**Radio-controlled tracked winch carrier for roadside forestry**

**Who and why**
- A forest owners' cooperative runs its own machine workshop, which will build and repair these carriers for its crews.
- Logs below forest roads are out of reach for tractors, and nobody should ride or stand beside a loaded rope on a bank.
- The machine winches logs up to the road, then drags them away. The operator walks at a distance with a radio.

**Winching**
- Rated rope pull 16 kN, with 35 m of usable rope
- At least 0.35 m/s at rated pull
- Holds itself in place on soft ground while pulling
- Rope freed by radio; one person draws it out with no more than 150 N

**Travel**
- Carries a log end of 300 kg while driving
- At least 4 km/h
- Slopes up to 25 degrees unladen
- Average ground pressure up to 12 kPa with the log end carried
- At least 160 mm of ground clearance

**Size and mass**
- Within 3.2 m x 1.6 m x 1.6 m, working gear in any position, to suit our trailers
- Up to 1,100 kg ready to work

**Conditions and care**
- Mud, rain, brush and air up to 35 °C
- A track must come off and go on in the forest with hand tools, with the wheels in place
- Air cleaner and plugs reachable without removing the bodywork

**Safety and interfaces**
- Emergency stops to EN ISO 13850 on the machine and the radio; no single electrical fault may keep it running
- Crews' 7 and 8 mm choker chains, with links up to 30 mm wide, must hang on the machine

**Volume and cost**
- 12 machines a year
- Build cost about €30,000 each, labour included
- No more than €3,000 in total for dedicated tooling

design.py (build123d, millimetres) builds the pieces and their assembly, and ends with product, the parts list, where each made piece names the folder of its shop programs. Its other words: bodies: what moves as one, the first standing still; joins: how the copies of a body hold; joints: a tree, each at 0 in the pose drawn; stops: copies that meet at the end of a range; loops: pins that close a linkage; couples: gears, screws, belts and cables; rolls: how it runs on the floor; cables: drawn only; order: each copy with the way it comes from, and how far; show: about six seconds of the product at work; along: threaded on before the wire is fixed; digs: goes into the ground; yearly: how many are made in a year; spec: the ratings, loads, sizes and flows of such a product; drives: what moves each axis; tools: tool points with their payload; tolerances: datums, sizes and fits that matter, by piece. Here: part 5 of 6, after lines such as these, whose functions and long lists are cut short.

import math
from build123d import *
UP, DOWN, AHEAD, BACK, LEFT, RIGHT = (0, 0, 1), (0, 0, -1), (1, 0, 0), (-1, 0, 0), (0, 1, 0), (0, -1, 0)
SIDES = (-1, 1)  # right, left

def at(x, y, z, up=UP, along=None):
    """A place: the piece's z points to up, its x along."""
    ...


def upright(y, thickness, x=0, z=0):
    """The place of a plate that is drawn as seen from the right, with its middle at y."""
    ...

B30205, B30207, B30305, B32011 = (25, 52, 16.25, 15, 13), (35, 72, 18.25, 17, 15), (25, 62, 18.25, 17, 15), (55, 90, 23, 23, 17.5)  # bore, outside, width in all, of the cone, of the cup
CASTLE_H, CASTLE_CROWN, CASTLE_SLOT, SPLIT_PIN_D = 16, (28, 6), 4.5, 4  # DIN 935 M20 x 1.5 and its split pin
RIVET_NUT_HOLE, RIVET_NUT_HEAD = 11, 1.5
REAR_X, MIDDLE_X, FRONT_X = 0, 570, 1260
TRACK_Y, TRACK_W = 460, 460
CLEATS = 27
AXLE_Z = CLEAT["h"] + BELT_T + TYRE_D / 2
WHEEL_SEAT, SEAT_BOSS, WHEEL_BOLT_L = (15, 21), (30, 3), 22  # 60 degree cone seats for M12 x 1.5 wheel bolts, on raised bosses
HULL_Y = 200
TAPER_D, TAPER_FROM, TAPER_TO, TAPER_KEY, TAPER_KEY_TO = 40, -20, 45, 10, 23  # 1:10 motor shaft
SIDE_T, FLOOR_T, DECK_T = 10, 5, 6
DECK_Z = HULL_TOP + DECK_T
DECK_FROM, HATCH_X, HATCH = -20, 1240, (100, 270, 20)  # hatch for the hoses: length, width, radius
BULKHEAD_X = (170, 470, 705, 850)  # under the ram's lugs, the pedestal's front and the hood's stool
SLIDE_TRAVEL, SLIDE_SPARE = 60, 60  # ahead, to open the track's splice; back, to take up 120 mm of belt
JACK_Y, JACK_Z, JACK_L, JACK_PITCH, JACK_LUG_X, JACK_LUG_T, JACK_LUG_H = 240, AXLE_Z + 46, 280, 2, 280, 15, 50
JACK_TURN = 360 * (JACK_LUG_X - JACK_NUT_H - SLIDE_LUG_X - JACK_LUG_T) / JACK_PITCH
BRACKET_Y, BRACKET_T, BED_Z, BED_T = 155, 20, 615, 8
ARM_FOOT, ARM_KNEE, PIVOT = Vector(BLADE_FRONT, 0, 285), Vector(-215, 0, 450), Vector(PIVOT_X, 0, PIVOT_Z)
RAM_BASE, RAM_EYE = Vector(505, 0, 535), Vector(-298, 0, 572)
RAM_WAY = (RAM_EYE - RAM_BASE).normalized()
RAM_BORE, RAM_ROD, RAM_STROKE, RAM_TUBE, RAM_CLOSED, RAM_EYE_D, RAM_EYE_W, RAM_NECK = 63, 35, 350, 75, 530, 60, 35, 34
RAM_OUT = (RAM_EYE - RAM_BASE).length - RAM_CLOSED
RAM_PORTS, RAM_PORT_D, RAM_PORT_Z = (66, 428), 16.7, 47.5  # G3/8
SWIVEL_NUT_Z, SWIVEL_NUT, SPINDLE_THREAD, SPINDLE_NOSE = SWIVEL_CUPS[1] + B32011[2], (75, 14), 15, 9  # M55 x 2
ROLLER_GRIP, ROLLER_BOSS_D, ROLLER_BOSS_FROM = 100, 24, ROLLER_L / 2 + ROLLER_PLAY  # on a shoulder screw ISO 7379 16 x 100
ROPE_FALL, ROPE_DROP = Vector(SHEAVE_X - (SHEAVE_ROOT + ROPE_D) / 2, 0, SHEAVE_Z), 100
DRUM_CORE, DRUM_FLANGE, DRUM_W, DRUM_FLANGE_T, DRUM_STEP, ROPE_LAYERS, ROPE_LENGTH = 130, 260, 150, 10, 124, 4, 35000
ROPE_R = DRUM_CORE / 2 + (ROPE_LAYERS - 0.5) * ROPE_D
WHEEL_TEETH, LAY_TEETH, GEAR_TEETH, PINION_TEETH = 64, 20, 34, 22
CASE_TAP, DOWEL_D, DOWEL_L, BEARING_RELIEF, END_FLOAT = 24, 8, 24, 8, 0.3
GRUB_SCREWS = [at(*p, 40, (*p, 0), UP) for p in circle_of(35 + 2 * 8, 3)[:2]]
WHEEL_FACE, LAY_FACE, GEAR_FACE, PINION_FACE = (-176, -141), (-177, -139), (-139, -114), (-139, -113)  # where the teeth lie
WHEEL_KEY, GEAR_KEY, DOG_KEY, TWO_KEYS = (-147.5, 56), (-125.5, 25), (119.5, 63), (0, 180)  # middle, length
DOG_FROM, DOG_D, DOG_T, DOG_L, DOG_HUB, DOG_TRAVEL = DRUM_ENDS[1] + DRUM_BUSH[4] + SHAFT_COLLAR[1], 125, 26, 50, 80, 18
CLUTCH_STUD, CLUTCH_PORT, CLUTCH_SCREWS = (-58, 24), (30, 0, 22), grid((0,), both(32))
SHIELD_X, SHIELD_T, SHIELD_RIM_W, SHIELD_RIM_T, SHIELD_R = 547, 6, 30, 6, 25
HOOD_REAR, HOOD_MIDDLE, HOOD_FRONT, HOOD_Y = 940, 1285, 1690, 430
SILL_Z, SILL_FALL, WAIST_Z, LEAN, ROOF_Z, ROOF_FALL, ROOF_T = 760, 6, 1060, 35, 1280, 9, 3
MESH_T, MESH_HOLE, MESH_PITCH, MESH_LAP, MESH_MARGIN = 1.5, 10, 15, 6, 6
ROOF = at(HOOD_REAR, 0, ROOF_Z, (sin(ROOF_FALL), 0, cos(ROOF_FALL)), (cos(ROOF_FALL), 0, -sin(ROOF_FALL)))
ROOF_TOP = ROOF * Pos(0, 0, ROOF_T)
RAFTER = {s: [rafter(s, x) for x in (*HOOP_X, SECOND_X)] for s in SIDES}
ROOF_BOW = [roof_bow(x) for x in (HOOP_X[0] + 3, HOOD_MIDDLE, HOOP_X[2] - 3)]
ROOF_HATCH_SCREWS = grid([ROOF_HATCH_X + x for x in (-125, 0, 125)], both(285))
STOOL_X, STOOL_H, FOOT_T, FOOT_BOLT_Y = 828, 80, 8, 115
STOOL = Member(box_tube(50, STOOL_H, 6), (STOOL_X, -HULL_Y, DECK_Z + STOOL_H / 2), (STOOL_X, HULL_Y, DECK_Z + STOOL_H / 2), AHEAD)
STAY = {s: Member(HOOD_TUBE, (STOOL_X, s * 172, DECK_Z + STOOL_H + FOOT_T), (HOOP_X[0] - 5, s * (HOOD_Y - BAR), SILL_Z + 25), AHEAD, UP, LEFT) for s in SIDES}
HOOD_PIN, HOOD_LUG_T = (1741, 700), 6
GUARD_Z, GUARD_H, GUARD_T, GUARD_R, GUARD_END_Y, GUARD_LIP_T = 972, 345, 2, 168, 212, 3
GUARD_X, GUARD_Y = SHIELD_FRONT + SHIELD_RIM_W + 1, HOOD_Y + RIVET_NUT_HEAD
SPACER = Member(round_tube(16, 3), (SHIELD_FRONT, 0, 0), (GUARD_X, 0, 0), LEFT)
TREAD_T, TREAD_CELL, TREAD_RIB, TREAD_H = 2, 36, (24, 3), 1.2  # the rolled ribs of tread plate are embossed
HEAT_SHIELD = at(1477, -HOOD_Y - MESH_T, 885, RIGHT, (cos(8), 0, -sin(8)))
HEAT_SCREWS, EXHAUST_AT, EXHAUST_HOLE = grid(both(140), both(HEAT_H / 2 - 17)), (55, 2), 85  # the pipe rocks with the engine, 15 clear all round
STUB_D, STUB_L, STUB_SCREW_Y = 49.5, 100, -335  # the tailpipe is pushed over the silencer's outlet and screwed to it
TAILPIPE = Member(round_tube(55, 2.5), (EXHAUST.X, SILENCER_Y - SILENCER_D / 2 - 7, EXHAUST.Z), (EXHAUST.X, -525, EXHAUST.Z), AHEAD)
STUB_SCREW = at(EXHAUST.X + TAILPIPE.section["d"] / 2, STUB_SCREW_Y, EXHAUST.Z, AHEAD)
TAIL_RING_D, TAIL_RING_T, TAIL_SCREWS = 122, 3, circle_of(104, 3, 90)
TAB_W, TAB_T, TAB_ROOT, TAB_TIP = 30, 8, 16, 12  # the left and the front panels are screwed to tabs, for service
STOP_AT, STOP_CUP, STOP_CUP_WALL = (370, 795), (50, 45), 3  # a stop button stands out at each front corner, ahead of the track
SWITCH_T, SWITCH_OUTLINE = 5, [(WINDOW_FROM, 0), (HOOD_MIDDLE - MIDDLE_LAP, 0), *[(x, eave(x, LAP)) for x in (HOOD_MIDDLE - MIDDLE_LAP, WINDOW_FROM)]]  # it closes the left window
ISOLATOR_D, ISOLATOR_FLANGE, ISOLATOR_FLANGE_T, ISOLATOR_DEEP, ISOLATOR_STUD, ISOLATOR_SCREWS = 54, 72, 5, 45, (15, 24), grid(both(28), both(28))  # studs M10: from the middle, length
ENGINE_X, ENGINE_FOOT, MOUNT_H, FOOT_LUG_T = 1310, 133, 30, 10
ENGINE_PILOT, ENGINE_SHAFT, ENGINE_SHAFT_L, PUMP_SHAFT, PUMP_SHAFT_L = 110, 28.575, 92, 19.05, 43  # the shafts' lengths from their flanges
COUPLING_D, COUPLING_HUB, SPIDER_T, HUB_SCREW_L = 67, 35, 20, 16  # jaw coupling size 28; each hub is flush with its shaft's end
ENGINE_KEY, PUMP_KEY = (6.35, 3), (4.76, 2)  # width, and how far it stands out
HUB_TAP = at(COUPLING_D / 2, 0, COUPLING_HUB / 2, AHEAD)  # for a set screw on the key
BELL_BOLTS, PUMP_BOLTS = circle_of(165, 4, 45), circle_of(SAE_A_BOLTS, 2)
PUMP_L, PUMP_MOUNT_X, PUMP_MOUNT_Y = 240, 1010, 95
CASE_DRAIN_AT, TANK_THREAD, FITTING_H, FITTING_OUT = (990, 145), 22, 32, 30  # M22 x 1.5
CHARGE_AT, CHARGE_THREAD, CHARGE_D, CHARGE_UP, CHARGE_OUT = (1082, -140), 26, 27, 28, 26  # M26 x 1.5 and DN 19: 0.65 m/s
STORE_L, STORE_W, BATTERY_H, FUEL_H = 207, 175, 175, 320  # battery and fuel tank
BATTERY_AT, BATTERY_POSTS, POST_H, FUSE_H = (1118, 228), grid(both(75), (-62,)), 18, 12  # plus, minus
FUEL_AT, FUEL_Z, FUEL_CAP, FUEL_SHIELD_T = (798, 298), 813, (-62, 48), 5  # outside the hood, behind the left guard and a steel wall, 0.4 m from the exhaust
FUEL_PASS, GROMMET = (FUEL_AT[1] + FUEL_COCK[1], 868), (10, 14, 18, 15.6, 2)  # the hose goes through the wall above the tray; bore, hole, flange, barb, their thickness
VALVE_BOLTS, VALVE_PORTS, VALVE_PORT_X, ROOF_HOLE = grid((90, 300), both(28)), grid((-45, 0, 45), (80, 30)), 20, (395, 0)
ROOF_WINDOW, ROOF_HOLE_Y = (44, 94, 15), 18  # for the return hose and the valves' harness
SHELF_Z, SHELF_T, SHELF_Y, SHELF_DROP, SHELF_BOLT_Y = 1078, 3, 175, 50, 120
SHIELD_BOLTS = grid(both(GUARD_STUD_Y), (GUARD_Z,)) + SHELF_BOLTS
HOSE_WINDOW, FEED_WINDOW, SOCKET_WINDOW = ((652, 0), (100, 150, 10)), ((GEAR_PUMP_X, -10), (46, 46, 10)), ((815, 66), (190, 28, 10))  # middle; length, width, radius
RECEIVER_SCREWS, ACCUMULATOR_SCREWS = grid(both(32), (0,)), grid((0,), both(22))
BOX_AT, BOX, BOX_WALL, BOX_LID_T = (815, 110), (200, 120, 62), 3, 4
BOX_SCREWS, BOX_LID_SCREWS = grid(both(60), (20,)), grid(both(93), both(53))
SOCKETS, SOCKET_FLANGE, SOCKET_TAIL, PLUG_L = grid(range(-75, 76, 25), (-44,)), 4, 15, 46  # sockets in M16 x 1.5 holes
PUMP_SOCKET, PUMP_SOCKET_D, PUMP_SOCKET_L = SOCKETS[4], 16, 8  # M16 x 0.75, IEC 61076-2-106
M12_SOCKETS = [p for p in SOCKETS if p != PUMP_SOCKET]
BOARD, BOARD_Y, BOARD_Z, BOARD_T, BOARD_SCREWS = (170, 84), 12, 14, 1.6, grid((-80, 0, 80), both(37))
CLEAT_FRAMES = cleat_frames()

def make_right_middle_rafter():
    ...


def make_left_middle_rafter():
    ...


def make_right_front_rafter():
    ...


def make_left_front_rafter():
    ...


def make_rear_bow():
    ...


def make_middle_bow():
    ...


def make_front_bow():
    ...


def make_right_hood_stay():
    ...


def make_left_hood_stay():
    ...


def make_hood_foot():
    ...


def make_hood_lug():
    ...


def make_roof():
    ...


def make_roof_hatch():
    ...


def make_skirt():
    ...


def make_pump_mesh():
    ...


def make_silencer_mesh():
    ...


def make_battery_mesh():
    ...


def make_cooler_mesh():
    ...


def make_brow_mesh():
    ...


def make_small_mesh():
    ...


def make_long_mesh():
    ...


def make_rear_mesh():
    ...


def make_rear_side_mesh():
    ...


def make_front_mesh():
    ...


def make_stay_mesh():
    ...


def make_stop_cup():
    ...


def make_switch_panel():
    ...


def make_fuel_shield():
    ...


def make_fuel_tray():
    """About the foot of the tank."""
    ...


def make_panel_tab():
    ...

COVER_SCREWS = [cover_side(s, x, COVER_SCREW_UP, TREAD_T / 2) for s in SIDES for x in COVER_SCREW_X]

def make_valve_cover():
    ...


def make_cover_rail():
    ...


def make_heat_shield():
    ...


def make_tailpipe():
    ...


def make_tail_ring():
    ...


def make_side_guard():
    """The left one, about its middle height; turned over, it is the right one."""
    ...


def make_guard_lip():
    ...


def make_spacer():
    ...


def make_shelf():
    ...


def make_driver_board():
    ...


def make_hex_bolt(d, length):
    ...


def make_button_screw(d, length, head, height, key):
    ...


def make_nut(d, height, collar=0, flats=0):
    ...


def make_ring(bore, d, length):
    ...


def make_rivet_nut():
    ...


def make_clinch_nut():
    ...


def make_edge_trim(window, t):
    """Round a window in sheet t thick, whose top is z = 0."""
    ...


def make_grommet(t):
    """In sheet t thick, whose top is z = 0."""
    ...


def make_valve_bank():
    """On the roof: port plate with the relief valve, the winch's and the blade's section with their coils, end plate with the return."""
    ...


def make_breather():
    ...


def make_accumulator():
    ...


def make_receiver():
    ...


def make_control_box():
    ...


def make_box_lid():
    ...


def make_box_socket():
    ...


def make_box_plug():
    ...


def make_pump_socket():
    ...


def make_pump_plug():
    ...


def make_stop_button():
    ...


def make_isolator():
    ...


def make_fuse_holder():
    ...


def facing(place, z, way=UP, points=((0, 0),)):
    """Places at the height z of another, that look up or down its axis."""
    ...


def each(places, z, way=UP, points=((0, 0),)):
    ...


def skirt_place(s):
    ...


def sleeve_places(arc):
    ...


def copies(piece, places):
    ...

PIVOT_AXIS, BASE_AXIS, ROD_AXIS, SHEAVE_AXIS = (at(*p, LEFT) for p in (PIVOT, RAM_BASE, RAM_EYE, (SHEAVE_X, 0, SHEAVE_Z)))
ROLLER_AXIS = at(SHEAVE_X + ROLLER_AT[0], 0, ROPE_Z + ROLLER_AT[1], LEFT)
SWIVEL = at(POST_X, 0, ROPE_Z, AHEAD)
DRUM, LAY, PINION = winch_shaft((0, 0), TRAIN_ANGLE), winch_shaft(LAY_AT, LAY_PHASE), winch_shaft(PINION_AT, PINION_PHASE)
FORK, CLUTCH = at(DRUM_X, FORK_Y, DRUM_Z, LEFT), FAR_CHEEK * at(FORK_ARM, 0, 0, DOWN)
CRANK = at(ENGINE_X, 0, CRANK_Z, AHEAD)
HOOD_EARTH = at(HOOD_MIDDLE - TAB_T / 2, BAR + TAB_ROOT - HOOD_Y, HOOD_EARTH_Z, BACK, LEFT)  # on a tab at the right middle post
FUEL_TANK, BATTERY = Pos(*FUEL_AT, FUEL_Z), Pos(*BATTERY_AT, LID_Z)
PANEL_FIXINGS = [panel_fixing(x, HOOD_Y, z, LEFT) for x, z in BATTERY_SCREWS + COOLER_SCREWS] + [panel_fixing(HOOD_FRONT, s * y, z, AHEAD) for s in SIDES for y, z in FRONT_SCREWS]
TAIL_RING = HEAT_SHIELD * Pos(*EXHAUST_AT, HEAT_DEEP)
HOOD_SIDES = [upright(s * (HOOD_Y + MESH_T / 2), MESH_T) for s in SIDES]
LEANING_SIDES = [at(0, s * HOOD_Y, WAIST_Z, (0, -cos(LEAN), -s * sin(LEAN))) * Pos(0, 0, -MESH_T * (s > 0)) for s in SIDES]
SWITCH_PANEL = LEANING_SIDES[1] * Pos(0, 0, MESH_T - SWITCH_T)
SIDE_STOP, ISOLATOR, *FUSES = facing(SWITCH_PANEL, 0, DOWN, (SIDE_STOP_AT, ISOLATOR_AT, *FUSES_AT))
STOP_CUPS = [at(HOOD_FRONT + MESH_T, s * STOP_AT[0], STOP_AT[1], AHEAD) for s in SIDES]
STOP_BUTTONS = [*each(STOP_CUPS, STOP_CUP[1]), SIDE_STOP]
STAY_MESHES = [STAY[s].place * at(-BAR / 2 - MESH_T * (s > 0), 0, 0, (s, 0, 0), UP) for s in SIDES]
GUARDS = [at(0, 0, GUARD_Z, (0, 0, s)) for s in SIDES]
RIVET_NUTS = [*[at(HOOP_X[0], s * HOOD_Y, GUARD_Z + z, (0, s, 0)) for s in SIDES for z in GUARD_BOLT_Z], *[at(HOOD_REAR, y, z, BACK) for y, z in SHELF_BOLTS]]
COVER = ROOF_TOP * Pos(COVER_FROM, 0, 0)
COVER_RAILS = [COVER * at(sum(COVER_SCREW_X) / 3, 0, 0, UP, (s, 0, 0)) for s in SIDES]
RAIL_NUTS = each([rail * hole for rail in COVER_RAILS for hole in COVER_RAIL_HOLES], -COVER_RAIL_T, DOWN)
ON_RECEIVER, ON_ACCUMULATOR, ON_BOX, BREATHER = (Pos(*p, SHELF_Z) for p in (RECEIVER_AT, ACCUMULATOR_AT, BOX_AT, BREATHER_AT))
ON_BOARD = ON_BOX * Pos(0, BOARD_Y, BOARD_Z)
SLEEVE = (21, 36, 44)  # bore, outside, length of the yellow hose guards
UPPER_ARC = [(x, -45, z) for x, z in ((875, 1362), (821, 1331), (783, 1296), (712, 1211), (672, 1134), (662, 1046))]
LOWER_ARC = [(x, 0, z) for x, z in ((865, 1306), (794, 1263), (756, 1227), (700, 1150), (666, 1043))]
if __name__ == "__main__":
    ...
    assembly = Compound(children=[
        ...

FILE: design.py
        RAFTER[-1][1].place * make_right_middle_rafter(),  # Right middle rafter-1
        RAFTER[1][1].place * make_left_middle_rafter(),  # Left middle rafter-1
        RAFTER[-1][2].place * make_right_front_rafter(),  # Right front rafter-1
        RAFTER[1][2].place * make_left_front_rafter(),  # Left front rafter-1
        ROOF_BOW[0].place * make_rear_bow(),  # Rear bow-1
        ROOF_BOW[1].place * make_middle_bow(),  # Middle bow-1
        ROOF_BOW[2].place * make_front_bow(),  # Front bow-1
        STAY[-1].place * make_right_hood_stay(),  # Right hood stay-1
        STAY[1].place * make_left_hood_stay(),  # Left hood stay-1
        *copies(make_hood_foot(), [at(STOOL_X, s * FOOT_BOLT_Y, DECK_Z + STOOL_H, UP, (s, 0, 0)) for s in SIDES]),  # Hood foot
        *copies(make_hex_bolt(10, 30), [Pos(STOOL_X, s * FOOT_BOLT_Y, DECK_Z + STOOL_H + FOOT_T) for s in SIDES]),  # Foot bolt
        *copies(make_nut(10, 8.4, 3), [at(STOOL_X, s * FOOT_BOLT_Y, DECK_Z + STOOL_H - STOOL.section["wall"], DOWN) for s in SIDES]),  # Foot nut
        *copies(make_hood_lug(), [upright(s * (BRACKET_Y + (BRACKET_T + HOOD_LUG_T) / 2), HOOD_LUG_T) for s in SIDES]),  # Hood lug
        *copies(make_hex_bolt(12, 25), [at(HOOD_PIN[0], s * (BRACKET_Y + BRACKET_T / 2 + HOOD_LUG_T), HOOD_PIN[1], (0, s, 0)) for s in SIDES]),  # Hood bolt
        ROOF * make_roof(),  # Roof-1
        ROOF_TOP * make_roof_hatch(),  # Roof hatch-1
        *copies(make_button_screw(6, 12, 10.5, 3.3, 4), facing(ROOF_TOP, ROOF_T, UP, ROOF_HATCH_SCREWS)),  # Hatch screw
        ROOF_TOP * Pos(*ROOF_HOLE) * make_edge_trim(ROOF_WINDOW, ROOF_T),  # Roof trim-1
        *copies(make_skirt(), [skirt_place(s) for s in SIDES]),  # Skirt
        HOOD_SIDES[0] * make_pump_mesh(),  # Pump mesh-1
        HOOD_SIDES[1] * make_battery_mesh(),  # Battery mesh-1
        HOOD_SIDES[0] * make_silencer_mesh(),  # Silencer mesh-1
        HOOD_SIDES[1] * make_cooler_mesh(),  # Cooler mesh-1
        *copies(make_small_mesh(), LEANING_SIDES),  # Small mesh
        *copies(make_long_mesh(), LEANING_SIDES),  # Long mesh
        at(HOOD_REAR - MESH_T, 0, 0, AHEAD) * make_rear_mesh(),  # Rear mesh-1
        at(HOOD_REAR, 0, 0, BACK, RIGHT) * make_rear_side_mesh(),  # Rear side mesh-1
        at(HOOD_REAR - FUEL_SHIELD_T, 0, 0, AHEAD) * make_fuel_shield(),  # Fuel shield-1
        at(HOOD_REAR, *FUEL_PASS, AHEAD) * make_grommet(FUEL_SHIELD_T),  # Fuel grommet-1
        FUEL_TANK * make_fuel_tray(),  # Fuel tray-1
        *copies(make_stay_mesh(), STAY_MESHES),  # Stay mesh
        *copies(make_front_mesh(), [at(HOOD_FRONT + MESH_T * (s < 0), 0, 0, (s, 0, 0), (0, s, 0)) for s in SIDES]),  # Front mesh

        at(HOOD_FRONT, 0, 0, AHEAD) * make_brow_mesh(),  # Brow mesh-1
        *copies(make_panel_tab(), each([*PANEL_FIXINGS, HOOD_EARTH * Rot(0, 0, -90)], -TAB_T)),  # Panel tab
        *copies(make_hex_bolt(8, 12), each(PANEL_FIXINGS, MESH_T)),  # Panel screw
        HEAT_SHIELD * make_heat_shield(),  # Heat shield-1
        *copies(make_clinch_nut(), facing(HEAT_SHIELD, TREAD_T, UP, HEAT_SCREWS) + facing(TAIL_RING, -TREAD_T, DOWN, TAIL_SCREWS) + RAIL_NUTS + facing(ROOF, 0, DOWN, ROOF_HATCH_SCREWS)),  # Clinch nut
        *copies(make_button_screw(6, 10, 10.5, 3.3, 4), facing(HEAT_SHIELD, -MESH_T, DOWN, HEAT_SCREWS)),  # Heat shield screw
        TAILPIPE.place * make_tailpipe(),  # Tailpipe-1
        STUB_SCREW * make_hex_bolt(8, 12),  # Stub screw-1
        TAIL_RING * make_tail_ring(),  # Tail ring-1
        *copies(make_button_screw(6, 10, 10.5, 3.3, 4), facing(TAIL_RING, TAIL_RING_T, UP, TAIL_SCREWS)),  # Tail screw
        ROOF_TOP * make_valve_bank(),  # Valve bank-1
        *copies(make_hex_bolt(8, 16), facing(ROOF, 0, DOWN, VALVE_BOLTS)),  # Valve bolt
        *copies(make_cover_rail(), COVER_RAILS),  # Cover rail
        COVER * make_valve_cover(),  # Valve cover-1
        *copies(make_button_screw(6, 10, 10.5, 3.3, 4), [COVER * place for place in COVER_SCREWS]),  # Cover screw
        *copies(make_ring(*SLEEVE), sleeve_places(UPPER_ARC) + sleeve_places(LOWER_ARC)),  # Hose guard
        *copies(make_side_guard(), GUARDS),  # Side guard
        *copies(make_guard_lip(), [place * Pos(0, 0, -s * (GUARD_H + GUARD_LIP_T) / 2 - GUARD_LIP_T / 2) for s, place in zip(SIDES, GUARDS)]),  # Guard lip
        *copies(make_rivet_nut(), RIVET_NUTS),  # Rivet nut
        *copies(make_hex_bolt(8, 20), each(RIVET_NUTS[:4], RIVET_NUT_HEAD + GUARD_T) + each(RIVET_NUTS[4:], RIVET_NUT_HEAD + SHELF_T)),  # Post bolt
        *copies(make_spacer(), [Pos(0, y, z) * SPACER.place for y, z in SHIELD_BOLTS]),  # Spacer
        *copies(make_hex_bolt(8, 55), [at(SHIELD_X, y, z, BACK) for y, z in SHIELD_BOLTS]),  # Shield bolt
        *copies(make_nut(8, 6.8, 2.4), [at(GUARD_X + t, y, z, AHEAD) for t, (y, z) in zip((GUARD_T, GUARD_T, SHELF_T, SHELF_T), SHIELD_BOLTS)]),  # Shield nut

        Pos() * make_shelf(),  # Shelf-1
        Pos(*HOSE_WINDOW[0], SHELF_Z) * make_edge_trim(HOSE_WINDOW[1], SHELF_T),  # Hose trim-1
        Pos(*FEED_WINDOW[0], SHELF_Z) * make_edge_trim(FEED_WINDOW[1], SHELF_T),  # Feed trim-1
        ON_RECEIVER * make_receiver(),  # Receiver-1
        ON_ACCUMULATOR * make_accumulator(),  # Accumulator-1
        BREATHER * make_breather(),  # Breather-1
        ON_BOX * make_control_box(),  # Control box-1
        *copies(make_hex_bolt(6, 10), [p for on, points in ((ON_RECEIVER, RECEIVER_SCREWS), (ON_ACCUMULATOR, ACCUMULATOR_SCREWS), (ON_BOX, BOX_SCREWS)) for p in facing(on, -SHELF_T, DOWN, points)]),  # Shelf screw
        *copies(make_box_socket(), facing(ON_BOX, 0, DOWN, M12_SOCKETS)),  # Box socket
        *copies(make_box_plug(), facing(ON_BOX, -SOCKET_FLANGE, DOWN, M12_SOCKETS)),  # Box plug
        ON_BOX * at(*PUMP_SOCKET, 0, DOWN) * make_pump_socket(),  # Pump socket-1
        ON_BOX * at(*PUMP_SOCKET, -SOCKET_FLANGE, DOWN) * make_pump_plug(),  # Pump plug-1
        ON_BOARD * make_driver_board(),  # Driver board-1
        *copies(make_button_screw(3, 6, 5.7, 1.65, 2), facing(ON_BOARD, BOARD_T, UP, BOARD_SCREWS)),  # Board screw
        ON_BOX * Pos(0, 0, BOX[2]) * make_box_lid(),  # Box lid-1
        *copies(make_button_screw(4, 12, 7.6, 2.2, 2.5), facing(ON_BOX, BOX[2] + BOX_LID_T, UP, BOX_LID_SCREWS)),  # Lid screw
        SWITCH_PANEL * make_switch_panel(),  # Switch panel-1
        *copies(make_stop_cup(), STOP_CUPS),  # Stop cup
        *copies(make_stop_button(), STOP_BUTTONS),  # Stop button
        ISOLATOR * make_isolator(),  # Isolator-1
        *copies(make_button_screw(4, 12, 7.6, 2.2, 2.5), facing(ISOLATOR, ISOLATOR_FLANGE_T, UP, ISOLATOR_SCREWS)),  # Isolator screw
        *copies(make_fuse_holder(), FUSES),  # Fuse holder
        *copies(make_nut(22, 5, flats=27), each(STOP_BUTTONS[:2], -STOP_CUP_WALL, DOWN) + each((SIDE_STOP, *FUSES), -SWITCH_T, DOWN) + facing(BREATHER, -SHELF_T, DOWN)),  # Panel nut
    ])


# ---------------------------------------------------------------- the product

YELLOW, GREY, BLUE_GREY, BLACK, OLIVE = (f"{colour} paint" for colour in ("#d2921f", "#8f9089", "#8496aa", "#262b32", "#4f4d42"))
STEEL, MILD, SHEET, TOUGH, C45 = "structural steel S355", "mild steel S235", "steel DC01", "alloy steel 42CrMo4", "steel C45"
HOOD_TUBES = ["Rear post", "Second post", "Middle post", "Front post", "Sill", "Waist rail", "Cross rail", "Rear rail", "Rear bow", "Middle bow", "Front bow",
              *[f"{side} {member}" for side in ("Right", "Left") for member in ("eave rail", "rear rafter", "second rafter", "middle rafter", "front rafter", "hood stay")]]
MESHES = ["Pump mesh", "Battery mesh", "Silencer mesh", "Cooler mesh", "Small mesh", "Long mesh", "Rear mesh", "Rear side mesh", "Front mesh", "Brow mesh", "Stay mesh"]
MADE = [  # laser-cut and sawn edges are dressed 0.2 to 0.5 by hand before welding and coating
    (STEEL, YELLOW, ["Floor", "Side plate", "Bulkhead", "Deck", "Axle tube", "Motor tube", "Motor ring", "Pivot boss", "Jack lug", "Front bracket", "Nose bar", "Tension slide", "Axle sleeve", "Slide lug",
                     "Belly bar", "Belly plate", "Sump frame", "Sump cover"]),
    (STEEL, GREY, ["Pedestal", "Nut plate", "Shield", "Shield rim", "Rope stay", "Rope bar", "Base lug", "Arm", "Arm leg", "Pivot beam", "Cross tube", "Arm boss", "Rod lug", "Fairlead post", "Post cap", "Swivel boss",
                   "Spindle", "Fairlead head", "Roller boss", "Gear cheek", "Bearing cheek", "Drum core", "Drum flange"]),
    (STEEL, BLUE_GREY, ["Right nose strut", "Left nose strut", "Blade face", "Blade back", "Blade edge", "Blade end", "Blade toe", "Blade rib"]),
    (STEEL, BLACK, ["Tow lug", "Bed post", "Engine bed", "Hood stool", "Hood foot", "Hood lug", "Panel tab", "Mount boss"]),
    (STEEL, "steel", ["Stub axle"]),
    (STEEL, "zinc steel", ["Clutch fork", "Pin retainer"]),
    ("case-hardening steel 16MnCr5", GREY, ["Keeper ring"]),
    (STEEL, "#7b7068 paint", ["Cleat"]),
    (MILD, "zinc steel", ["Guide", "Spacer", "Ram spacer", "Sheave spacer", "Rope clamp", "Battery strap", "Fuel strap"]),
    (MILD, BLACK, [*HOOD_TUBES, "Roof", "Roof hatch", "Tank wall", "Tank baffle", "Tank lid", "Battery stop", "Fuel shield", "Fuel tray", "Switch panel", "Stop cup", "Cover rail", "Guard lip", "Shelf",
                   "Tailpipe", "Tail ring"]),
    (MILD, "#46505e paint", ["Side guard"]),
    (MILD, OLIVE, ["Skirt"]),
    (SHEET, "#39424c paint", MESHES),
    (C45, GREY, ["Free hub", "Drive hub"]),
    (C45, "steel", ["Sheave", "Cross roller"]),
    (TOUGH, "steel", ["Pivot pin", "Base pin", "Rod pin", "Sheave pin", "Drum shaft", "Lay shaft", "Drum wheel", "Lay gear", "Motor pinion", "Dog sleeve"]),
    ("aluminium 6061-T6", GREY, ["Gear case", "Bearing cap"]),
    ("aluminium 6061-T6", "aluminium", ["Bell housing"]),
    ("aluminium 5052-H32", "aluminium", ["Valve cover", "Heat shield"]),
    ("spring steel", "steel", ["Drag spring"]),
    ("phenolic laminate", "#6b4a2b plastic", ["Drag pad"]),
    ("rubber NBR", "black rubber", ["Sump gasket"]),
    ("FR4", "green plastic", ["Driver board"]),
    (C45, "ground steel", ["Sheave collar"]),
]
STANDARD = {  # slide and cheek bolts are 10.9, the others 8.8; a screw that has no lock nut goes in with medium thread locker
    "ISO4017 M6x10": ["Shelf screw"], "ISO4017 M8x12": ["Cooler bolt", "Strap bolt", "Panel screw", "Stub screw"], "ISO4017 M8x16": ["Valve bolt", "Tray bolt", "Earth bolt"], "ISO4017 M8x20": ["Post bolt", "Pinion screw", "Tank bolt"],
    "ISO4017 M8x25": ["Cleat bolt", "Terminal bolt", "Sump bolt", "Clutch bolt"], "ISO4017 M8x55": ["Shield bolt", "Keeper bolt"], "ISO4017 M10x20": ["Mount bolt"], "ISO4017 M10x25": ["Belly bolt"],
    "ISO4017 M10x30": ["Bell bolt", "Pump bolt", "Foot bolt"], "ISO4017 M12x20": ["Pin bolt"], "ISO4017 M12x25": ["Hood bolt"], "ISO4017 M12x30": ["Slide bolt", "Flange unit bolt"],
    "ISO4017 M12x35": ["Wheel motor bolt"], "ISO4017 M16x40": ["Bearing cheek bolt"], "ISO4017 M16x50": ["Gear cheek bolt"],
    "ISO4762 M6x16": ["Retainer screw"], "ISO4762 M6x25": ["Rope clamp screw"], "ISO4762 M12x30": ["Winch motor screw"], "ISO10642 M10x40": ["Case screw"],
    "ISO7380 M3x6": ["Board screw"], "ISO7380 M4x12": ["Lid screw", "Isolator screw"], "ISO7380 M6x10": ["Heat shield screw", "Tail screw", "Cover screw"], "ISO7380 M6x12": ["Hatch screw"], f"ROD M16x{JACK_L}": ["Jack rod"],
    "ISO4032 M16": ["Jack nut"], "ISO4035 M12": ["Clutch nut"], "ISO7040 M8": ["Shield nut", "Tray nut"], "ISO7040 M10": ["Mount nut", "Foot nut"], "ISO7040 M12": ["Roller nut"],
    "ISO7089 M12": ["Slide washer", "Roller washer"], "ISO7089 M20": ["Axle washer"], "ISO4026 M8x8": ["Grub screw"], f"ISO4026 M8x{HUB_SCREW_L}": ["Hub screw"],
    "CLINCH M6": ["Clinch nut"], f"ISO2338 {DOWEL_D}x{DOWEL_L}": ["Case dowel"],
}
PITCH = {3: 0.5, 4: 0.7, 6: 1, 8: 1.25, 10: 1.5, 12: 1.75, 16: 2}


def threads(d, places, depth, male=False, pitch=0):
    """Threads that go down from these places."""
    return [{"male": male, "d": d, "pitch": pitch or PITCH[d], "from": list(p.position), "to": list((p * Pos(0, 0, -depth)).position)} for p in places]


def under(points, z=0):
    return [at(*p, z, DOWN) for p in points]


def unit(name, *parts):
    """The pieces of one bought unit: name, material, finish, grams, and its threads if it has any."""
    return {piece: {"bought": name, "material": material, "finish": finish, "grams": grams, **({"threads": rest[0]} if rest else {})} for piece, material, finish, grams, *rest in parts}


def steel_unit(name, *parts):
    return unit(name, *[(piece, "steel", "steel", *rest) for piece, *rest in parts])


NECK = threads(TANK_THREAD, [Pos()], 12, True, 1.5)
PANEL_THREAD = threads(22, [Pos(0, 0, -0.5)], 12.5, True, 1.5)
TYRE, RIM_RED = "#54585c rubber", "#c4513f paint"
BOUGHT = {
    **steel_unit("taper roller bearing 30207, 35 x 72 x 18.25", ("Inner cup", 110), ("Inner cone", 220)),
    **steel_unit("taper roller bearing 30205, 25 x 52 x 16.25", ("Outer cup", 50), ("Outer cone", 100)),
    **steel_unit("taper roller bearing 32011, 55 x 90 x 23", ("Swivel cup", 180), ("Swivel cone", 380)),
    **steel_unit("taper roller bearing 30305, 25 x 62 x 18.25", ("Sheave inner ring", 174), ("Sheave outer ring", 86)),
    **steel_unit("ball bearing 6305, 25 x 62 x 17", ("Lay inner ring", 70), ("Lay outer ring", 160)),
    **steel_unit("ball bearing 6307, 35 x 80 x 21", ("Main inner ring", 140), ("Main outer ring", 320)),
    **steel_unit("ball bearing 6211-2RS, 55 x 100 x 21", ("Drum inner ring", 200), ("Drum outer ring", 410)),
    **unit("square flange bearing for a 35 mm shaft, bolts on 92 x 92, with grub screws", ("Flange unit", "cast iron", "#2f5a8c paint", 1250), ("Flange unit ring", "steel", "steel", 250, threads(8, GRUB_SCREWS, 8))),
    **unit("rotary shaft seal 50 x 72 x 8, type AS, nbr", ("Hub seal", "rubber NBR", "black rubber", 30)),
    **unit("rotary shaft seal 70 x 90 x 10, type AS, nbr", ("Swivel seal", "rubber NBR", "black rubber", 42)),
    **unit("rotary shaft seal 40 x 52 x 7, type AS, nbr", ("Nose seal", "rubber NBR", "black rubber", 11)),
    **unit("rotary shaft seal 40 x 62 x 7, type AS, nbr", ("Sheave seal", "rubber NBR", "black rubber", 27)),
    **unit("flanged composite bush 30 x 34 x 26, flange 42", ("Pivot bush", "steel", "bronze", 48)),
    **unit("wrapped composite bush 16 x 18 x 20", ("Roller bush", "steel", "bronze", 8)),
    **steel_unit("shoulder screw 16 x 100, M12, ISO 7379, 12.9", ("Roller screw", 205, threads(12, [Pos(0, 0, -ROLLER_GRIP - 4)], 14, True))),
    **unit("flanged wrapped bronze bush with graphite pockets 60 x 65 x 30, flange 75", ("Drum bush", "phosphor bronze", "bronze", 150)),
    **unit("large washer DIN 440 R 13.5 x 44 x 4", ("Pin washer", "steel", "zinc steel", 43)),
    **unit("shaft circlip DIN 471 80 x 2.5, groove 76.5 x 2.65", ("Drum circlip", "spring steel", "blackened spring steel", 29)),
    **steel_unit("parallel key DIN 6885 A 14 x 9 x 25", ("Gear key", 22)),
    **steel_unit("parallel key DIN 6885 A 14 x 9 x 56", ("Wheel key", 52)),
    **steel_unit("sliding key DIN 6885 A 16 x 10 x 63", ("Dog key", 75)),
    **unit("hardened dowel pin 12 m6 x 40, steel, ISO 8734", ("Dog pin", "hardened steel, 60 HRC", "ground steel", 35)),
    **steel_unit("shim ring DIN 988 25 x 35 x 2, from a graded set", ("Sheave shim", 7)),
    **steel_unit("wedge lock washer pair DIN 25201 M12, 13 x 19.5 x 2, zinc flake", ("Sheave lock washer", 2.5)),
    **steel_unit("shim ring DIN 988 25 x 35 x 2, from a graded set", ("Axle shim", 7)),
    **steel_unit("castle nut DIN 935 M20 x 1.5", ("Axle nut", 70, threads(20, [Pos(0, 0, CASTLE_H)], CASTLE_H, pitch=1.5))),
    "Split pin": {"bought": "opened split pin ISO1234 4x36", "material": "steel", "finish": "zinc steel", "grams": 4, "set": True},
    **steel_unit("wheel bolt M12 x 1.5 x 22, 60 degree cone, 17 across flats, 10.9", ("Wheel bolt", 52, threads(12, [Pos(0, 0, -7)], WHEEL_BOLT_L - 7, True, 1.5))),
    **steel_unit("bearing lock nut M55 x 2, 75 x 14, with locking screw", ("Swivel nut", 200, threads(B32011[0], [Pos(0, 0, SWIVEL_NUT[1])], SWIVEL_NUT[1], pitch=2))),
    **steel_unit("screw plug DIN908 M22x1.5, steel, hexagon socket 10", ("Drain plug", 55, threads(TANK_THREAD, [Pos()], 14, True, 1.5))),
    **unit("sealing ring DIN 7603 22 x 27 x 1.5, copper", ("Drain seal", "copper", "copper", 3)),
    **steel_unit("heavy washer DIN 7349 21 x 44 x 8", ("Drive washer", 74)),
    **steel_unit("shaft end washer 9 x 32 x 3", ("Pinion washer", 17)),
    **steel_unit("blind rivet nut M8, flat head, sheet 0.5-3, steel", ("Rivet nut", 6.7, threads(8, [Pos(0, 0, -8.5)], 8))),
    **steel_unit("panel lock nut M22 x 1.5", ("Panel nut", 10, threads(22, [Pos(0, 0, 5)], 5, pitch=1.5))),
    **unit("grease cap 52 for trailer hubs", ("Grease cap", "steel", "zinc steel", 70)),
    **unit("implement wheel 6.00 x 10, 5 x 112, with ribbed tyre 480 x 200", ("Free rim", "steel", RIM_RED, 4200), ("Ribbed tyre", "rubber", TYRE, 6000)),
    **unit("traction wheel 6.00 x 10, 5 x 112, with lug tyre 480 x 200", ("Drive rim", "steel", RIM_RED, 4200), ("Lug tyre", "rubber", TYRE, 7000)),
    **unit("conveyor belt EP 400/3, 200 x 10, punched, with hinged steel splice, 4020 long before tensioning", ("Track belt", "rubber", "#939ba5 rubber", 9700)),
    **unit("orbital hydraulic wheel motor 400 cm3, 210 bar, with flushing valve and spring-applied brake 1200 N m", ("Wheel motor", "cast iron", BLACK, 16500),
           ("Wheel motor shaft", "steel", "steel", 3000, threads(20, [Pos(0, 0, 80)], 80 - TAPER_TO, True, 1.5))),
    **unit("orbital hydraulic motor 100 cm3, 175 bar, with counterbalance valve and spring-applied brake 300 N m", ("Winch motor", "cast iron", BLACK, 8500),
           ("Winch motor shaft", "steel", "steel", 1000, threads(8, under([(0, 0)], PINION_FACE[0] + 1), 18))),
    **unit("hydraulic cylinder 63/35 x 350, eye ends for 30 mm pins, 180 bar", ("Ram barrel", "steel", "#6f7780 paint", 8000, threads(RAM_PORT_D, [Pos(x, 0, RAM_PORT_Z) for x in RAM_PORTS], 12, pitch=1.337)),
           ("Ram rod", "steel", "chrome", 4500)),
    **unit("single-acting hydraulic pull cylinder 32/20 x 18, spring out with 300 N, with end switch", ("Clutch cylinder", "steel", BLACK, 1000),
           ("Clutch rod", "steel", "chrome", 260, threads(12, under([(0, 0)], CLUTCH_STUD[0]), CLUTCH_STUD[1], True))),
    **unit("hydraulic elbow G3/8, adjustable", ("Port elbow", "steel", "zinc steel", 80, threads(RAM_PORT_D, [Pos()], 10, True, 1.337))),
    **unit("compacted steel wire rope 8 mm x 38 m, 57 kN", ("Rope coil", "steel", "#a9adb0 paint", 11400)),
    **steel_unit("swaged end sleeve for 8 mm wire rope", ("Rope end", 130)),
    **unit("V-twin petrol engine 690 cm3, 16.5 kW at 3600 rpm, electric start with relay, electronic governor, automatic choke, 12 V 26 A charging, with silencer",
           ("Engine", "aluminium", "#6d7073 paint", 31000, threads(10, under(BELL_BOLTS), 19)), ("Crankshaft", "steel", "steel", 8000),
           ("Fan shroud", "PP", "black plastic", 5500), ("Silencer", "steel", "blackened steel", 4500, threads(8, [CRANK.inverse() * STUB_SCREW * Pos(0, 0, (STUB_D - TAILPIPE.section["d"]) / 2)], 14))),
    **steel_unit("jaw coupling hub size 28, bore 1 1/8 inch, keyed, tapped M8", ("Engine hub", 850, threads(8, [HUB_TAP], (COUPLING_D - ENGINE_SHAFT) / 2 - ENGINE_KEY[1]))),
    **steel_unit("jaw coupling hub size 28, bore 3/4 inch, keyed, tapped M8", ("Pump hub", 950, threads(8, [HUB_TAP], (COUPLING_D - PUMP_SHAFT) / 2 - PUMP_KEY[1]))),
    **unit("jaw coupling spider size 28, for 120 C", ("Coupling spider", "TPU", "#d9822b plastic", 30)),
    **unit("tandem axial piston pump 2 x 8 cm3, 210 bar, 12 V proportional control, charge pump 18 bar with 10 micron spin-on filter, valves for brakes and clutch",
           ("Tandem pump", "cast iron", BLACK, 16800, threads(10, under(PUMP_BOLTS, -PUMP_L), 19)), ("Pump shaft", "steel", "steel", 2000)),
    **unit("gear pump 11 cm3, 210 bar, SAE A", ("Gear pump", "aluminium", "aluminium", 3400)),
    **unit("rubber buffer mount 50 x 30 M10, stud 28 mm and tapped hole", ("Rubber mount", "rubber", "black rubber", 130, threads(10, [Pos()], 28, True) + threads(10, [Pos(0, 0, MOUNT_H)], 12))),
    **unit("solenoid valve bank 12 V, 45 l/min, open centre, relief 180 bar, 2 sections, the blade's with 11 l/min regulator, load-holding valves and a 60 bar relief on its lowering port",
           ("Valve bank", "cast iron", "#2d2a2c paint", 13000, threads(8, under(VALVE_BOLTS), 16))),
    **unit("flanged suction elbow DN 32 with gasket, dip tube and strainer", ("Suction fitting", "steel", "zinc steel", 900)),
    **unit("adjustable tank elbow M22 x 1.5 with dip tube", ("Tank fitting", "steel", "zinc steel", 250, NECK)),
    **unit("adjustable suction elbow M26 x 1.5, DN 19, with dip tube and strainer", ("Charge fitting", "steel", "zinc steel", 380, threads(CHARGE_THREAD, [Pos()], 12, True, 1.5))),
    **unit("adjustable hose elbow M22 x 1.5", ("Vent elbow", "steel", "zinc steel", 100, NECK)),
    **unit("tank breather 10 micron, M22 x 1.5, with hose tail", ("Breather", "PA6", "black plastic", 50, NECK)),
    **unit("flanged tank-top return filter 10 micron, 60 l/min, with gasket, sealed filler cap and dipstick", ("Return filter", "aluminium", "aluminium", 1100)),
    **unit("oil level and temperature switch M22 x 1.5", ("Level switch", "brass", "brass", 130, NECK)),
    **unit("oil cooler 8 kW at 40 K, with thermostat and fan 12 V 110 W", ("Oil cooler", "aluminium", BLACK, 9000)),
    **unit("diaphragm accumulator 0.5 l, 210 bar, on its block", ("Accumulator", "steel", "#86a595 paint", 2300, threads(6, under(ACCUMULATOR_SCREWS), 12))),
    **unit("fuel tank 10 l with vented cap, and top pick-up with dip tube, cock and anti-siphon valve", ("Fuel tank", "HDPE", "black plastic", 1500)),
    **unit("starter battery 12 V 40 Ah", ("Battery", "PP", "black plastic", 11000, threads(8, [Pos(*BATTERY_POSTS[0], BATTERY_H + POST_H)], 15))),
    **unit("battery terminal fuse 150 A, insulated, with cable lug", ("Main fuse", "PA6", "red plastic", 45)),
    **unit("panel fuse holder 22 mm, sealed, with 10 x 38 fuse 20 A", ("Fuse holder", "PA6", "black plastic", 40, PANEL_THREAD)),
    **unit("radio remote control receiver 433 MHz, 12 V, with two stop contacts", ("Receiver", "PC", "#c3cfd8 plastic", 900, threads(6, under(RECEIVER_SCREWS), 12))),
    **unit("die-cast enclosure 200 x 120 x 66, IP65, drilled", ("Box lid", "aluminium", BLACK, 250),
           ("Control box", "aluminium", BLACK, 750, threads(4, [Pos(*p, BOX[2]) for p in BOX_LID_SCREWS], 14) + threads(3, [Pos(x, y + BOARD_Y, BOARD_Z) for x, y in BOARD_SCREWS], 7)
            + threads(6, under(BOX_SCREWS), 8.5) + threads(16, under(SOCKETS), BOX_WALL + 3, pitch=1.5))),
    **unit("panel socket M12 with leads, M16 x 1.5, IP67, each of another coding", ("Box socket", "brass", "nickel", 28, threads(16, [Pos()], 10, True, 1.5) + threads(12, [Pos(0, 0, SOCKET_FLANGE)], 9, pitch=1))),
    **unit("cable plug M12, IP67, each of another coding", ("Box plug", "PA6", "black plastic", 22, threads(12, [Pos()], 8, True, 1))),
    **unit("panel socket M16 with leads, 12 pins of 3 A, M16 x 1.5, IP67",
           ("Pump socket", "brass", "nickel", 34, threads(16, [Pos()], 10, True, 1.5) + threads(PUMP_SOCKET_D, [Pos(0, 0, SOCKET_FLANGE + PUMP_SOCKET_L)], PUMP_SOCKET_L, True, 0.75))),
    **unit("cable plug M16, 12 pins of 3 A, IP67", ("Pump plug", "PA6", "black plastic", 26, threads(PUMP_SOCKET_D, under([(0, 0)]), PUMP_SOCKET_L + 1, pitch=0.75))),
    **unit("emergency stop button 22 mm, 40 mm head, twist release, 2 NC", ("Stop button", "PA6", "red plastic", 70, PANEL_THREAD)),
    **unit("battery isolator switch 12 V 250 A, flange 72, studs M10 with caps", ("Isolator", "PA6", "black plastic", 300)),
    **{f"{place} trim": {"bought": f"rubber edge trim for {t} mm sheet, round a window {window[0]} x {window[1]}", "material": "rubber NBR", "finish": "black rubber", "grams": grams, "flexible": True}
       for place, window, t, grams in (("Deck", HATCH, DECK_T, 25), ("Roof", ROOF_WINDOW, ROOF_T, 7), ("Hose", HOSE_WINDOW[1], SHELF_T, 14), ("Feed", FEED_WINDOW[1], SHELF_T, 5))},
    **unit("rubber hose guard for 19 mm hose", ("Hose guard", "rubber", "#f0d65a plastic", 35)),
    **unit("push-in rubber grommet for a 14 mm hole, 14 x 10, 5 mm panel", ("Fuel grommet", "rubber NBR", "black rubber", 2)),
    **unit("self-adhesive EPDM sponge strip 30 x 10 x 180", ("Strap pad", "foam", "black rubber", 8)),
    **unit("crimp cable lug 25 mm2 for M8, tinned copper", ("Earth lug", "copper", "nickel", 12)),
}


def n(piece, *numbers):
    return [f"{piece}-{k}" for k in numbers or (1,)]


def run(piece, count, batch=1):
    """The batch-th run of so many copies."""
    return n(piece, *range((batch - 1) * count + 1, batch * count + 1))


def ones(*pieces, k=1):
    return [f"{piece}-{k}" for piece in pieces]


def pairs(*pieces):
    return [copy for piece in pieces for copy in run(piece, 2)]


def joined(how, copies, to):
    """Each of these copies to that one, or to its own of several."""
    return [[copy, to[k % len(to)], how] for k, copy in enumerate(copies)]


def put(copies, way=UP, travel=100):
    return {"put": copies, "from": list(way), "travel": travel}


def led(copies, *path):
    return {"put": copies, "path": [list(move) for move in path]}


def from_sides(piece, travel=100, count=1):
    return [put(run(piece, count, k), (0, s, 0), travel) for k, (s, _) in enumerate(HANDS, 1)]


def group(name, *steps):
    return {"group": name, "steps": list(steps)}


def first(*copies):
    return {"put": list(copies)}


def out_of(place):
    return place.z_axis.direction


def keyed(piece, shaft):
    return [put(n(piece, k), (shaft * Rot(0, 0, angle)).x_axis.direction, 20) for k, angle in enumerate(TWO_KEYS, 1)]


def hinge(name, on, point, axis=LEFT, moves=None, **more):
    return {"name": name, "type": "hinge", "on": on, "moves": moves or name, "at": list(point), "axis": list(axis), **more}


def slide(name, on, point, axis, limits, moves=None, **more):
    return {**hinge(name, on, point, axis, moves, range=limits, **more), "type": "slide"}


HANDS = ((-1, "right"), (1, "left"))
BODIES, JOINTS, COUPLES, STOPS, JOINS, RUNNING_GEAR, TRACKS = {"frame": n("Floor")}, [], [], [], [], [], []
for k, (s, hand) in enumerate(HANDS, 1):
    rear, middle, out = 2 * k - 1, 2 * k, (0, s, 0)
    BODIES[f"{hand} slide"] = ones("Tension slide", "Axle sleeve", "Slide lug", "Jack rod", k=k) + run("Slide bolt", 4, k) + run("Slide washer", 4, k) + n("Jack nut", middle)
    BODIES[f"{hand} slide"] += ones("Stub axle", "Inner cone", "Axle shim", "Outer cone", "Axle washer", "Axle nut", "Split pin", k=rear)
    BODIES[f"{hand} jack"] = n("Jack nut", rear)
    BODIES[f"{hand} drive wheel"] = ones("Wheel motor shaft", "Drive hub", "Drive washer", "Drive rim", "Lug tyre", k=k) + ones("Axle nut", "Split pin", k=4 + k) + run("Wheel bolt", 5, 4 + k)
    JOINTS += [
        hinge(f"{hand} track", "frame", (FRONT_X, s * TRACK_Y, AXLE_Z), moves=f"{hand} drive wheel"),
        slide(f"{hand} tension", "frame", (REAR_X, s * HULL_Y, AXLE_Z), AHEAD, [0, SLIDE_TRAVEL], f"{hand} slide", holds_by=[f"Slide washer-{4 * k}", f"Side plate-{k}"], after={f"{hand} jack": JACK_TURN}),
        {**hinge(f"{hand} jack", f"{hand} slide", (JACK_LUG_X, s * JACK_Y, JACK_Z), BACK, range=[0, JACK_TURN]), "type": "screw", "pitch": JACK_PITCH},
    ]
    STOPS += [  # the taut track ends the way back; the slots go on, for its stretch
        {"joint": f"{hand} tension", "at": 0, "between": [f"Ribbed tyre-{rear}", f"Track belt-{middle}"]},
        {"joint": f"{hand} tension", "at": SLIDE_TRAVEL, "between": [f"Slide bolt-{4 * k}", f"Side plate-{k}"]},
    ]
    JOINS += joined("weld", ones("Axle sleeve", "Slide lug", k=k) + n("Stub axle", rear), n("Tension slide", k)) + joined("weld", n("Stub axle", rear, middle), [f"Axle sleeve-{k}", "Axle tube-1"])
    JOINS += joined("weld", n("Jack rod", k), n("Slide lug", k))
    RUNNING_GEAR += [
        group(f"{hand} slide", first(f"Tension slide-{k}"), put(n("Axle sleeve", k), out), put(n("Stub axle", rear), out, 400), put(n("Slide lug", k), out)),
        put([f"@{hand} slide"], out, 300), put(run("Slide washer", 4, k), (0, -s, 0), 20), put(run("Slide bolt", 4, k), (0, -s, 0), 40),
        put(n("Jack nut", rear), out), put(n("Jack rod", k), AHEAD, 230), put(n("Jack nut", middle), AHEAD, 100),
        put(ones("Wheel motor", "Wheel motor shaft", k=k), out, 300), put(run("Wheel motor bolt", 6, k), out, 50),
        put(n("Drive hub", k), out, 120), put(n("Drive washer", k), out, 50), put(n("Axle nut", 4 + k), out, 50), put(n("Split pin", 4 + k), BACK, 50),
    ]
    for j, name, x, on in ((rear, f"{hand} rear wheel", REAR_X, f"{hand} slide"), (middle, f"{hand} middle wheel", MIDDLE_X, "frame")):
        BODIES[name] = ones("Free hub", "Inner cup", "Outer cup", "Hub seal", "Grease cap", "Free rim", "Ribbed tyre", k=j) + run("Wheel bolt", 5, j)
        JOINTS += [hinge(name, on, (x, s * TRACK_Y, AXLE_Z))]
        COUPLES += [{"follows": name, "drive": f"{hand} track", "between": [f"Ribbed tyre-{j}", f"Lug tyre-{k}"], "belt": f"Track belt-{middle}"}]
        JOINS += joined("press", ones("Inner cup", "Outer cup", "Hub seal", "Grease cap", k=j), n("Free hub", j))
        RUNNING_GEAR += [
            group(name, first(f"Free hub-{j}"), put(ones("Inner cup", "Inner cone", k=j), (0, -s, 0), 50), put(n("Hub seal", j), (0, -s, 0), 30), put(n("Outer cup", j), out, 50)),
            put([f"@{name}"], out, 200), *[put(n(piece, j), out, 60) for piece in ("Axle shim", "Outer cone", "Axle washer", "Axle nut")], put(n("Split pin", j), BACK, 50), put(n("Grease cap", j), out, 50),
        ]
    TRACKS += [  # the track is laid round the wheels with its slide ahead, and closed by the splice's pin
        put(ones("Drive rim", "Lug tyre", k=k), out, 300), *[put(ones("Free rim", "Ribbed tyre", k=j), out, 300) for j in (rear, middle)],
        put([bolt for j in (rear, middle, 4 + k) for bolt in run("Wheel bolt", 5, j)], out, 80),
        group(f"{hand} track", first(f"Track belt-{rear}"), put(run("Cleat", CLEATS, k), out, 500), put(n("Track belt", middle), LEFT, 300),
              put(run("Guide", CLEATS, k), RIGHT, 200), put(run("Guide", CLEATS, k + 2), LEFT, 200),
              *[put(run("Cleat bolt", 4, (k - 1) * CLEATS + j), way, 50) for j, (_, way) in enumerate(CLEAT_FRAMES, 1)]),
        {"put": [f"@{hand} track"], "in_place": "wound"},
    ]

BODIES |= {
    "blade": ones("Blade face", "Blade back", "Blade edge", "Pivot beam", "Cross tube", "Fairlead post", "Post cap", "Swivel boss", "Swivel seal", "Keeper ring", "Nose seal", "Rod pin")
    + ones("Pin washer", "Pin bolt", k=2) + run("Blade rib", 4) + run("Keeper bolt", 4) + pairs("Blade end", "Blade toe", "Arm", "Arm leg", "Arm boss", "Pivot bush", "Rod lug", "Swivel cup"),
    "ram barrel": n("Ram barrel") + pairs("Port elbow"),
    "ram rod": n("Ram rod"),
    "fairlead": ones("Spindle", "Swivel nut", "Fairlead head", "Sheave pin", "Sheave shim", "Sheave lock washer", "Roller screw", "Roller washer", "Roller nut") + ones("Pin washer", "Pin bolt", k=3)
    + pairs("Swivel cone", "Sheave inner ring", "Sheave spacer", "Sheave collar", "Roller boss"),
    "cross roller": n("Cross roller") + pairs("Roller bush"),
    "sheave": n("Sheave") + pairs("Sheave outer ring", "Sheave seal"),
    "rope end": n("Rope end"),
    "drum shaft": ones("Drum shaft", "Drum wheel", "Main inner ring", "Drum inner ring", "Flange unit ring") + pairs("Grub screw", "Wheel key", "Dog key"),
    "drum": ones("Drum core", "Rope coil", "Rope clamp") + pairs("Drum flange", "Drum bush", "Rope clamp screw"),
    "clutch": ones("Dog sleeve", "Drum circlip") + run("Dog pin", 3),
    "clutch fork": ones("Clutch fork", "Clutch rod", "Clutch nut"),
    "lay shaft": ones("Lay shaft", "Lay gear", "Gear key") + pairs("Lay inner ring"),
    "winch motor": ones("Winch motor shaft", "Motor pinion", "Pinion washer", "Pinion screw"),
    "crankshaft": ones("Crankshaft", "Engine hub", "Coupling spider", "Pump hub", "Pump shaft") + pairs("Hub screw"),
}
JOINTS += [
    hinge("blade", "frame", PIVOT),
    hinge("ram swing", "frame", RAM_BASE, moves="ram barrel"),
    slide("ram", "ram barrel", RAM_BASE, RAM_WAY, [-RAM_OUT, RAM_STROKE - RAM_OUT], "ram rod"),
    hinge("fairlead", "blade", SWIVEL.position, AHEAD, holds_by="load", after={"winch": -240}),  # it hangs by its weight, and the rope's pull swings it
    hinge("sheave", "fairlead", SHEAVE_AXIS.position),
    hinge("cross roller", "fairlead", ROLLER_AXIS.position),
    hinge("winch", "frame", DRUM.position, moves="drum shaft", range=[-math.degrees(ROPE_LENGTH / ROPE_R), 30]),
    slide("clutch fork", "frame", CLUTCH.position, LEFT, [0, DOG_TRAVEL]),
    slide("clutch", "drum shaft", DRUM.position, LEFT, [0, DOG_TRAVEL]),
    hinge("free spool", "drum shaft", DRUM.position, moves="drum", after={"clutch fork": DOG_TRAVEL}, holds_by=ones("Drag pad", "Drum flange")),
    hinge("lay shaft", "frame", LAY.position),
    hinge("winch motor", "frame", PINION.position),
    {**slide("rope", "fairlead", ROPE_FALL, DOWN, [0, ROPE_LENGTH], "rope end"), "type": "cord"},
    hinge("crankshaft", "frame", CRANK.position, AHEAD),
]
COUPLES += [
    {"follows": "lay shaft", "drive": "winch", "ratio": -WHEEL_TEETH / LAY_TEETH, "between": ones("Lay shaft", "Drum wheel")},
    {"follows": "winch motor", "drive": "lay shaft", "ratio": -GEAR_TEETH / PINION_TEETH, "between": ones("Motor pinion", "Lay gear")},
    {"follows": "rope", "drive": "winch", "ratio": -math.radians(ROPE_R), "drum": "Rope coil-1"},  # on the top layer; the first pays out a quarter less
]
STOPS += [
    *[{"joint": "ram", "at": end, "between": ones("Ram rod", "Ram barrel")} for end in (-RAM_OUT, RAM_STROKE - RAM_OUT)],
    *[{"joint": "clutch fork", "at": end, "between": ones("Clutch rod", "Clutch cylinder")} for end in (0, DOG_TRAVEL)],
]

HANDED = {member: ones(f"Right {member}", f"Left {member}") for member in ("nose strut", "eave rail", "rear rafter", "second rafter", "middle rafter", "front rafter", "hood stay")}
RAFTERS = HANDED["rear rafter"] + HANDED["middle rafter"] + HANDED["front rafter"]
BULKHEADS, TABS = run("Bulkhead", len(BULKHEAD_X)), run("Panel tab", len(PANEL_FIXINGS) + 1)
BOWS = ones("Rear bow", "Middle bow", "Front bow")
WELDS = [  # MAG fillets; the meshes are tacked; bosses and lugs that share a pin are welded on a mandrel
    (pairs("Side plate") + BULKHEADS + HANDED["nose strut"], n("Floor")),
    (pairs("Belly bar"), n("Floor")),
    *[(BULKHEADS, [plate]) for plate in pairs("Side plate") + n("Deck")],
    (pairs("Nut plate"), n("Pedestal")),
    (pairs("Pivot boss", "Motor tube", "Jack lug") + n("Deck", 1, 1) + n("Axle tube", 1, 1), pairs("Side plate")),
    (pairs("Motor ring"), pairs("Motor tube")),
    (pairs("Front bracket", "Bed post", "Base lug", "Tank wall") + ones("Pedestal", "Hood stool", "Shield", "Tank baffle", "Sump frame"), n("Deck")),
    (pairs("Tow lug") + HANDED["nose strut"] + n("Nose bar", 1, 1) + n("Engine bed", 1, 1), pairs("Front bracket")),
    (pairs("Bed post"), n("Engine bed")),
    (pairs("Tank wall", "Battery stop") + n("Mount boss"), n("Tank lid")), (n("Tank wall"), n("Tank wall", 2)),
    (pairs("Rope stay", "Base lug") + ones("Shield rim", "Pedestal"), n("Shield")),
    (n("Rope bar", 1, 1, 2, 2), pairs("Rope stay")),
    (pairs("Blade end", "Blade toe") + run("Blade rib", 4) + ones("Blade back", "Blade edge", "Fairlead post"), n("Blade face")),
    (pairs("Blade end", "Blade toe", "Arm") + run("Blade rib", 4) + n("Blade edge"), n("Blade back")),
    (pairs("Arm leg") + n("Cross tube", 1, 1) + n("Blade rib", 3, 4), pairs("Arm")),
    (pairs("Arm leg", "Arm boss"), n("Pivot beam")),
    (pairs("Rod lug"), n("Cross tube")),
    (ones("Post cap", "Swivel boss") + pairs("Blade rib"), n("Fairlead post")),
    (n("Spindle") + pairs("Roller boss"), n("Fairlead head")),
    (pairs("Drum flange"), n("Drum core")),
    (pairs("Rear post", "Middle post", "Front post") + RAFTERS + n("Rear rail", 1, 1) + n("Cross rail", 2, 2), pairs("Waist rail")),
    (pairs("Rear post", "Second post", "Middle post", "Front post", "Skirt"), pairs("Sill")),
    (pairs("Second post") + HANDED["second rafter"], pairs("Waist rail")), (HANDED["second rafter"], HANDED["eave rail"]),
    *[(ones("Pump mesh", "Silencer mesh"), n(bar)) for bar in ("Waist rail", "Sill")],
    (TABS[:8], ones("Sill", "Waist rail", k=2)), (TABS[8:16], pairs("Cross rail")), (TABS[16:], n("Middle post")),
    (pairs("Front post", "Hood lug"), n("Cross rail")),
    (RAFTERS + [bow for bow in BOWS for _ in SIDES] + pairs("Small mesh", "Long mesh"), HANDED["eave rail"]),
    (BOWS + pairs("Cover rail"), n("Roof")),
    (HANDED["hood stay"] + ones("Rear side mesh", "Fuel shield"), pairs("Rear post")), (pairs("Hood foot", "Stay mesh"), HANDED["hood stay"]),
    (ones("Rear mesh", "Rear side mesh", "Fuel shield"), n("Rear rail")), (n("Brow mesh"), n("Cross rail", 2)), (n("Fuel tray"), n("Fuel shield")),
    (n("Switch panel", 1, 1), ones("Left eave rail", "Left middle rafter")), (pairs("Stop cup"), pairs("Front mesh")),
    (pairs("Guard lip"), pairs("Side guard")),
]
PRESSED = [
    (pairs("Pivot bush"), pairs("Arm boss")), (pairs("Swivel cup") + n("Swivel seal"), n("Swivel boss")), (n("Nose seal"), n("Keeper ring")), (pairs("Sheave outer ring", "Sheave seal"), n("Sheave")),
    (pairs("Roller bush"), n("Cross roller")), (pairs("Case dowel"), n("Gear cheek")), (n("Bearing cap"), n("Gear case")),
    (pairs("Lay inner ring") + n("Lay gear"), n("Lay shaft")), (ones("Main inner ring", "Drum inner ring"), n("Drum shaft")), (pairs("Drum bush"), n("Drum core")),
    (run("Dog pin", 3), n("Dog sleeve")), (run("Clinch nut", 7), n("Heat shield")), (n("Clinch nut", *range(8, 14)), n("Cover rail", 1, 1, 1, 2, 2, 2)),
    (n("Clinch nut", *range(14, 20)), n("Roof")),
]
JOINS += [join for how, seams in (("weld", WELDS), ("press", PRESSED)) for some, to in seams for join in joined(how, some, to)]
JOINS += joined("crimp", run("Rivet nut", 6), n("Rear post", 1, 1, 2, 2) + n("Rear rail", 1, 1))
JOINS += joined("linked", n("Rope coil"), n("Drum core")) + joined("snap", n("Drum circlip"), n("Dog sleeve"))
JOINS += joined("snap", ones("Deck trim", "Roof trim", "Hose trim", "Feed trim", "Fuel grommet"), ones("Deck", "Roof", "Shelf", "Shelf", "Fuel shield"))
JOINS += joined("glue", pairs("Strap pad"), ones("Battery strap", "Fuel strap"))

HULL = [
    first("Floor-1"), put(BULKHEADS + pairs("Belly bar"), UP, 300), *from_sides("Side plate"), put(n("Axle tube"), LEFT, 650), put(n("Stub axle", 2), RIGHT, 200), put(n("Stub axle", 4), LEFT, 200),
    *from_sides("Pivot boss"), *from_sides("Motor tube"), *from_sides("Motor ring"), *from_sides("Jack lug"),
    group("deck", first("Deck-1"), put(n("Sump frame"), DOWN)), put(["@deck"]),
    put(n("Tank baffle")), put(n("Tank wall")), put(n("Tank wall", 2), UP, 250), put(n("Tank lid")), put(n("Mount boss") + pairs("Battery stop")),
    group("pedestal", first("Pedestal-1"), put(pairs("Nut plate"), AHEAD, 200)), put(["@pedestal"], UP, 300), put(n("Hood stool"), UP, 300),
    put(n("Shield"), BACK), put(n("Shield rim"), UP, 500), put(pairs("Base lug", "Rope stay"), BACK), put(pairs("Rope bar"), UP, 400),
    put(pairs("Front bracket", "Bed post"), UP, 300), put(HANDED["nose strut"], AHEAD, 400), put(n("Nose bar"), AHEAD), *from_sides("Tow lug"), put(n("Engine bed"), UP, 200),
]
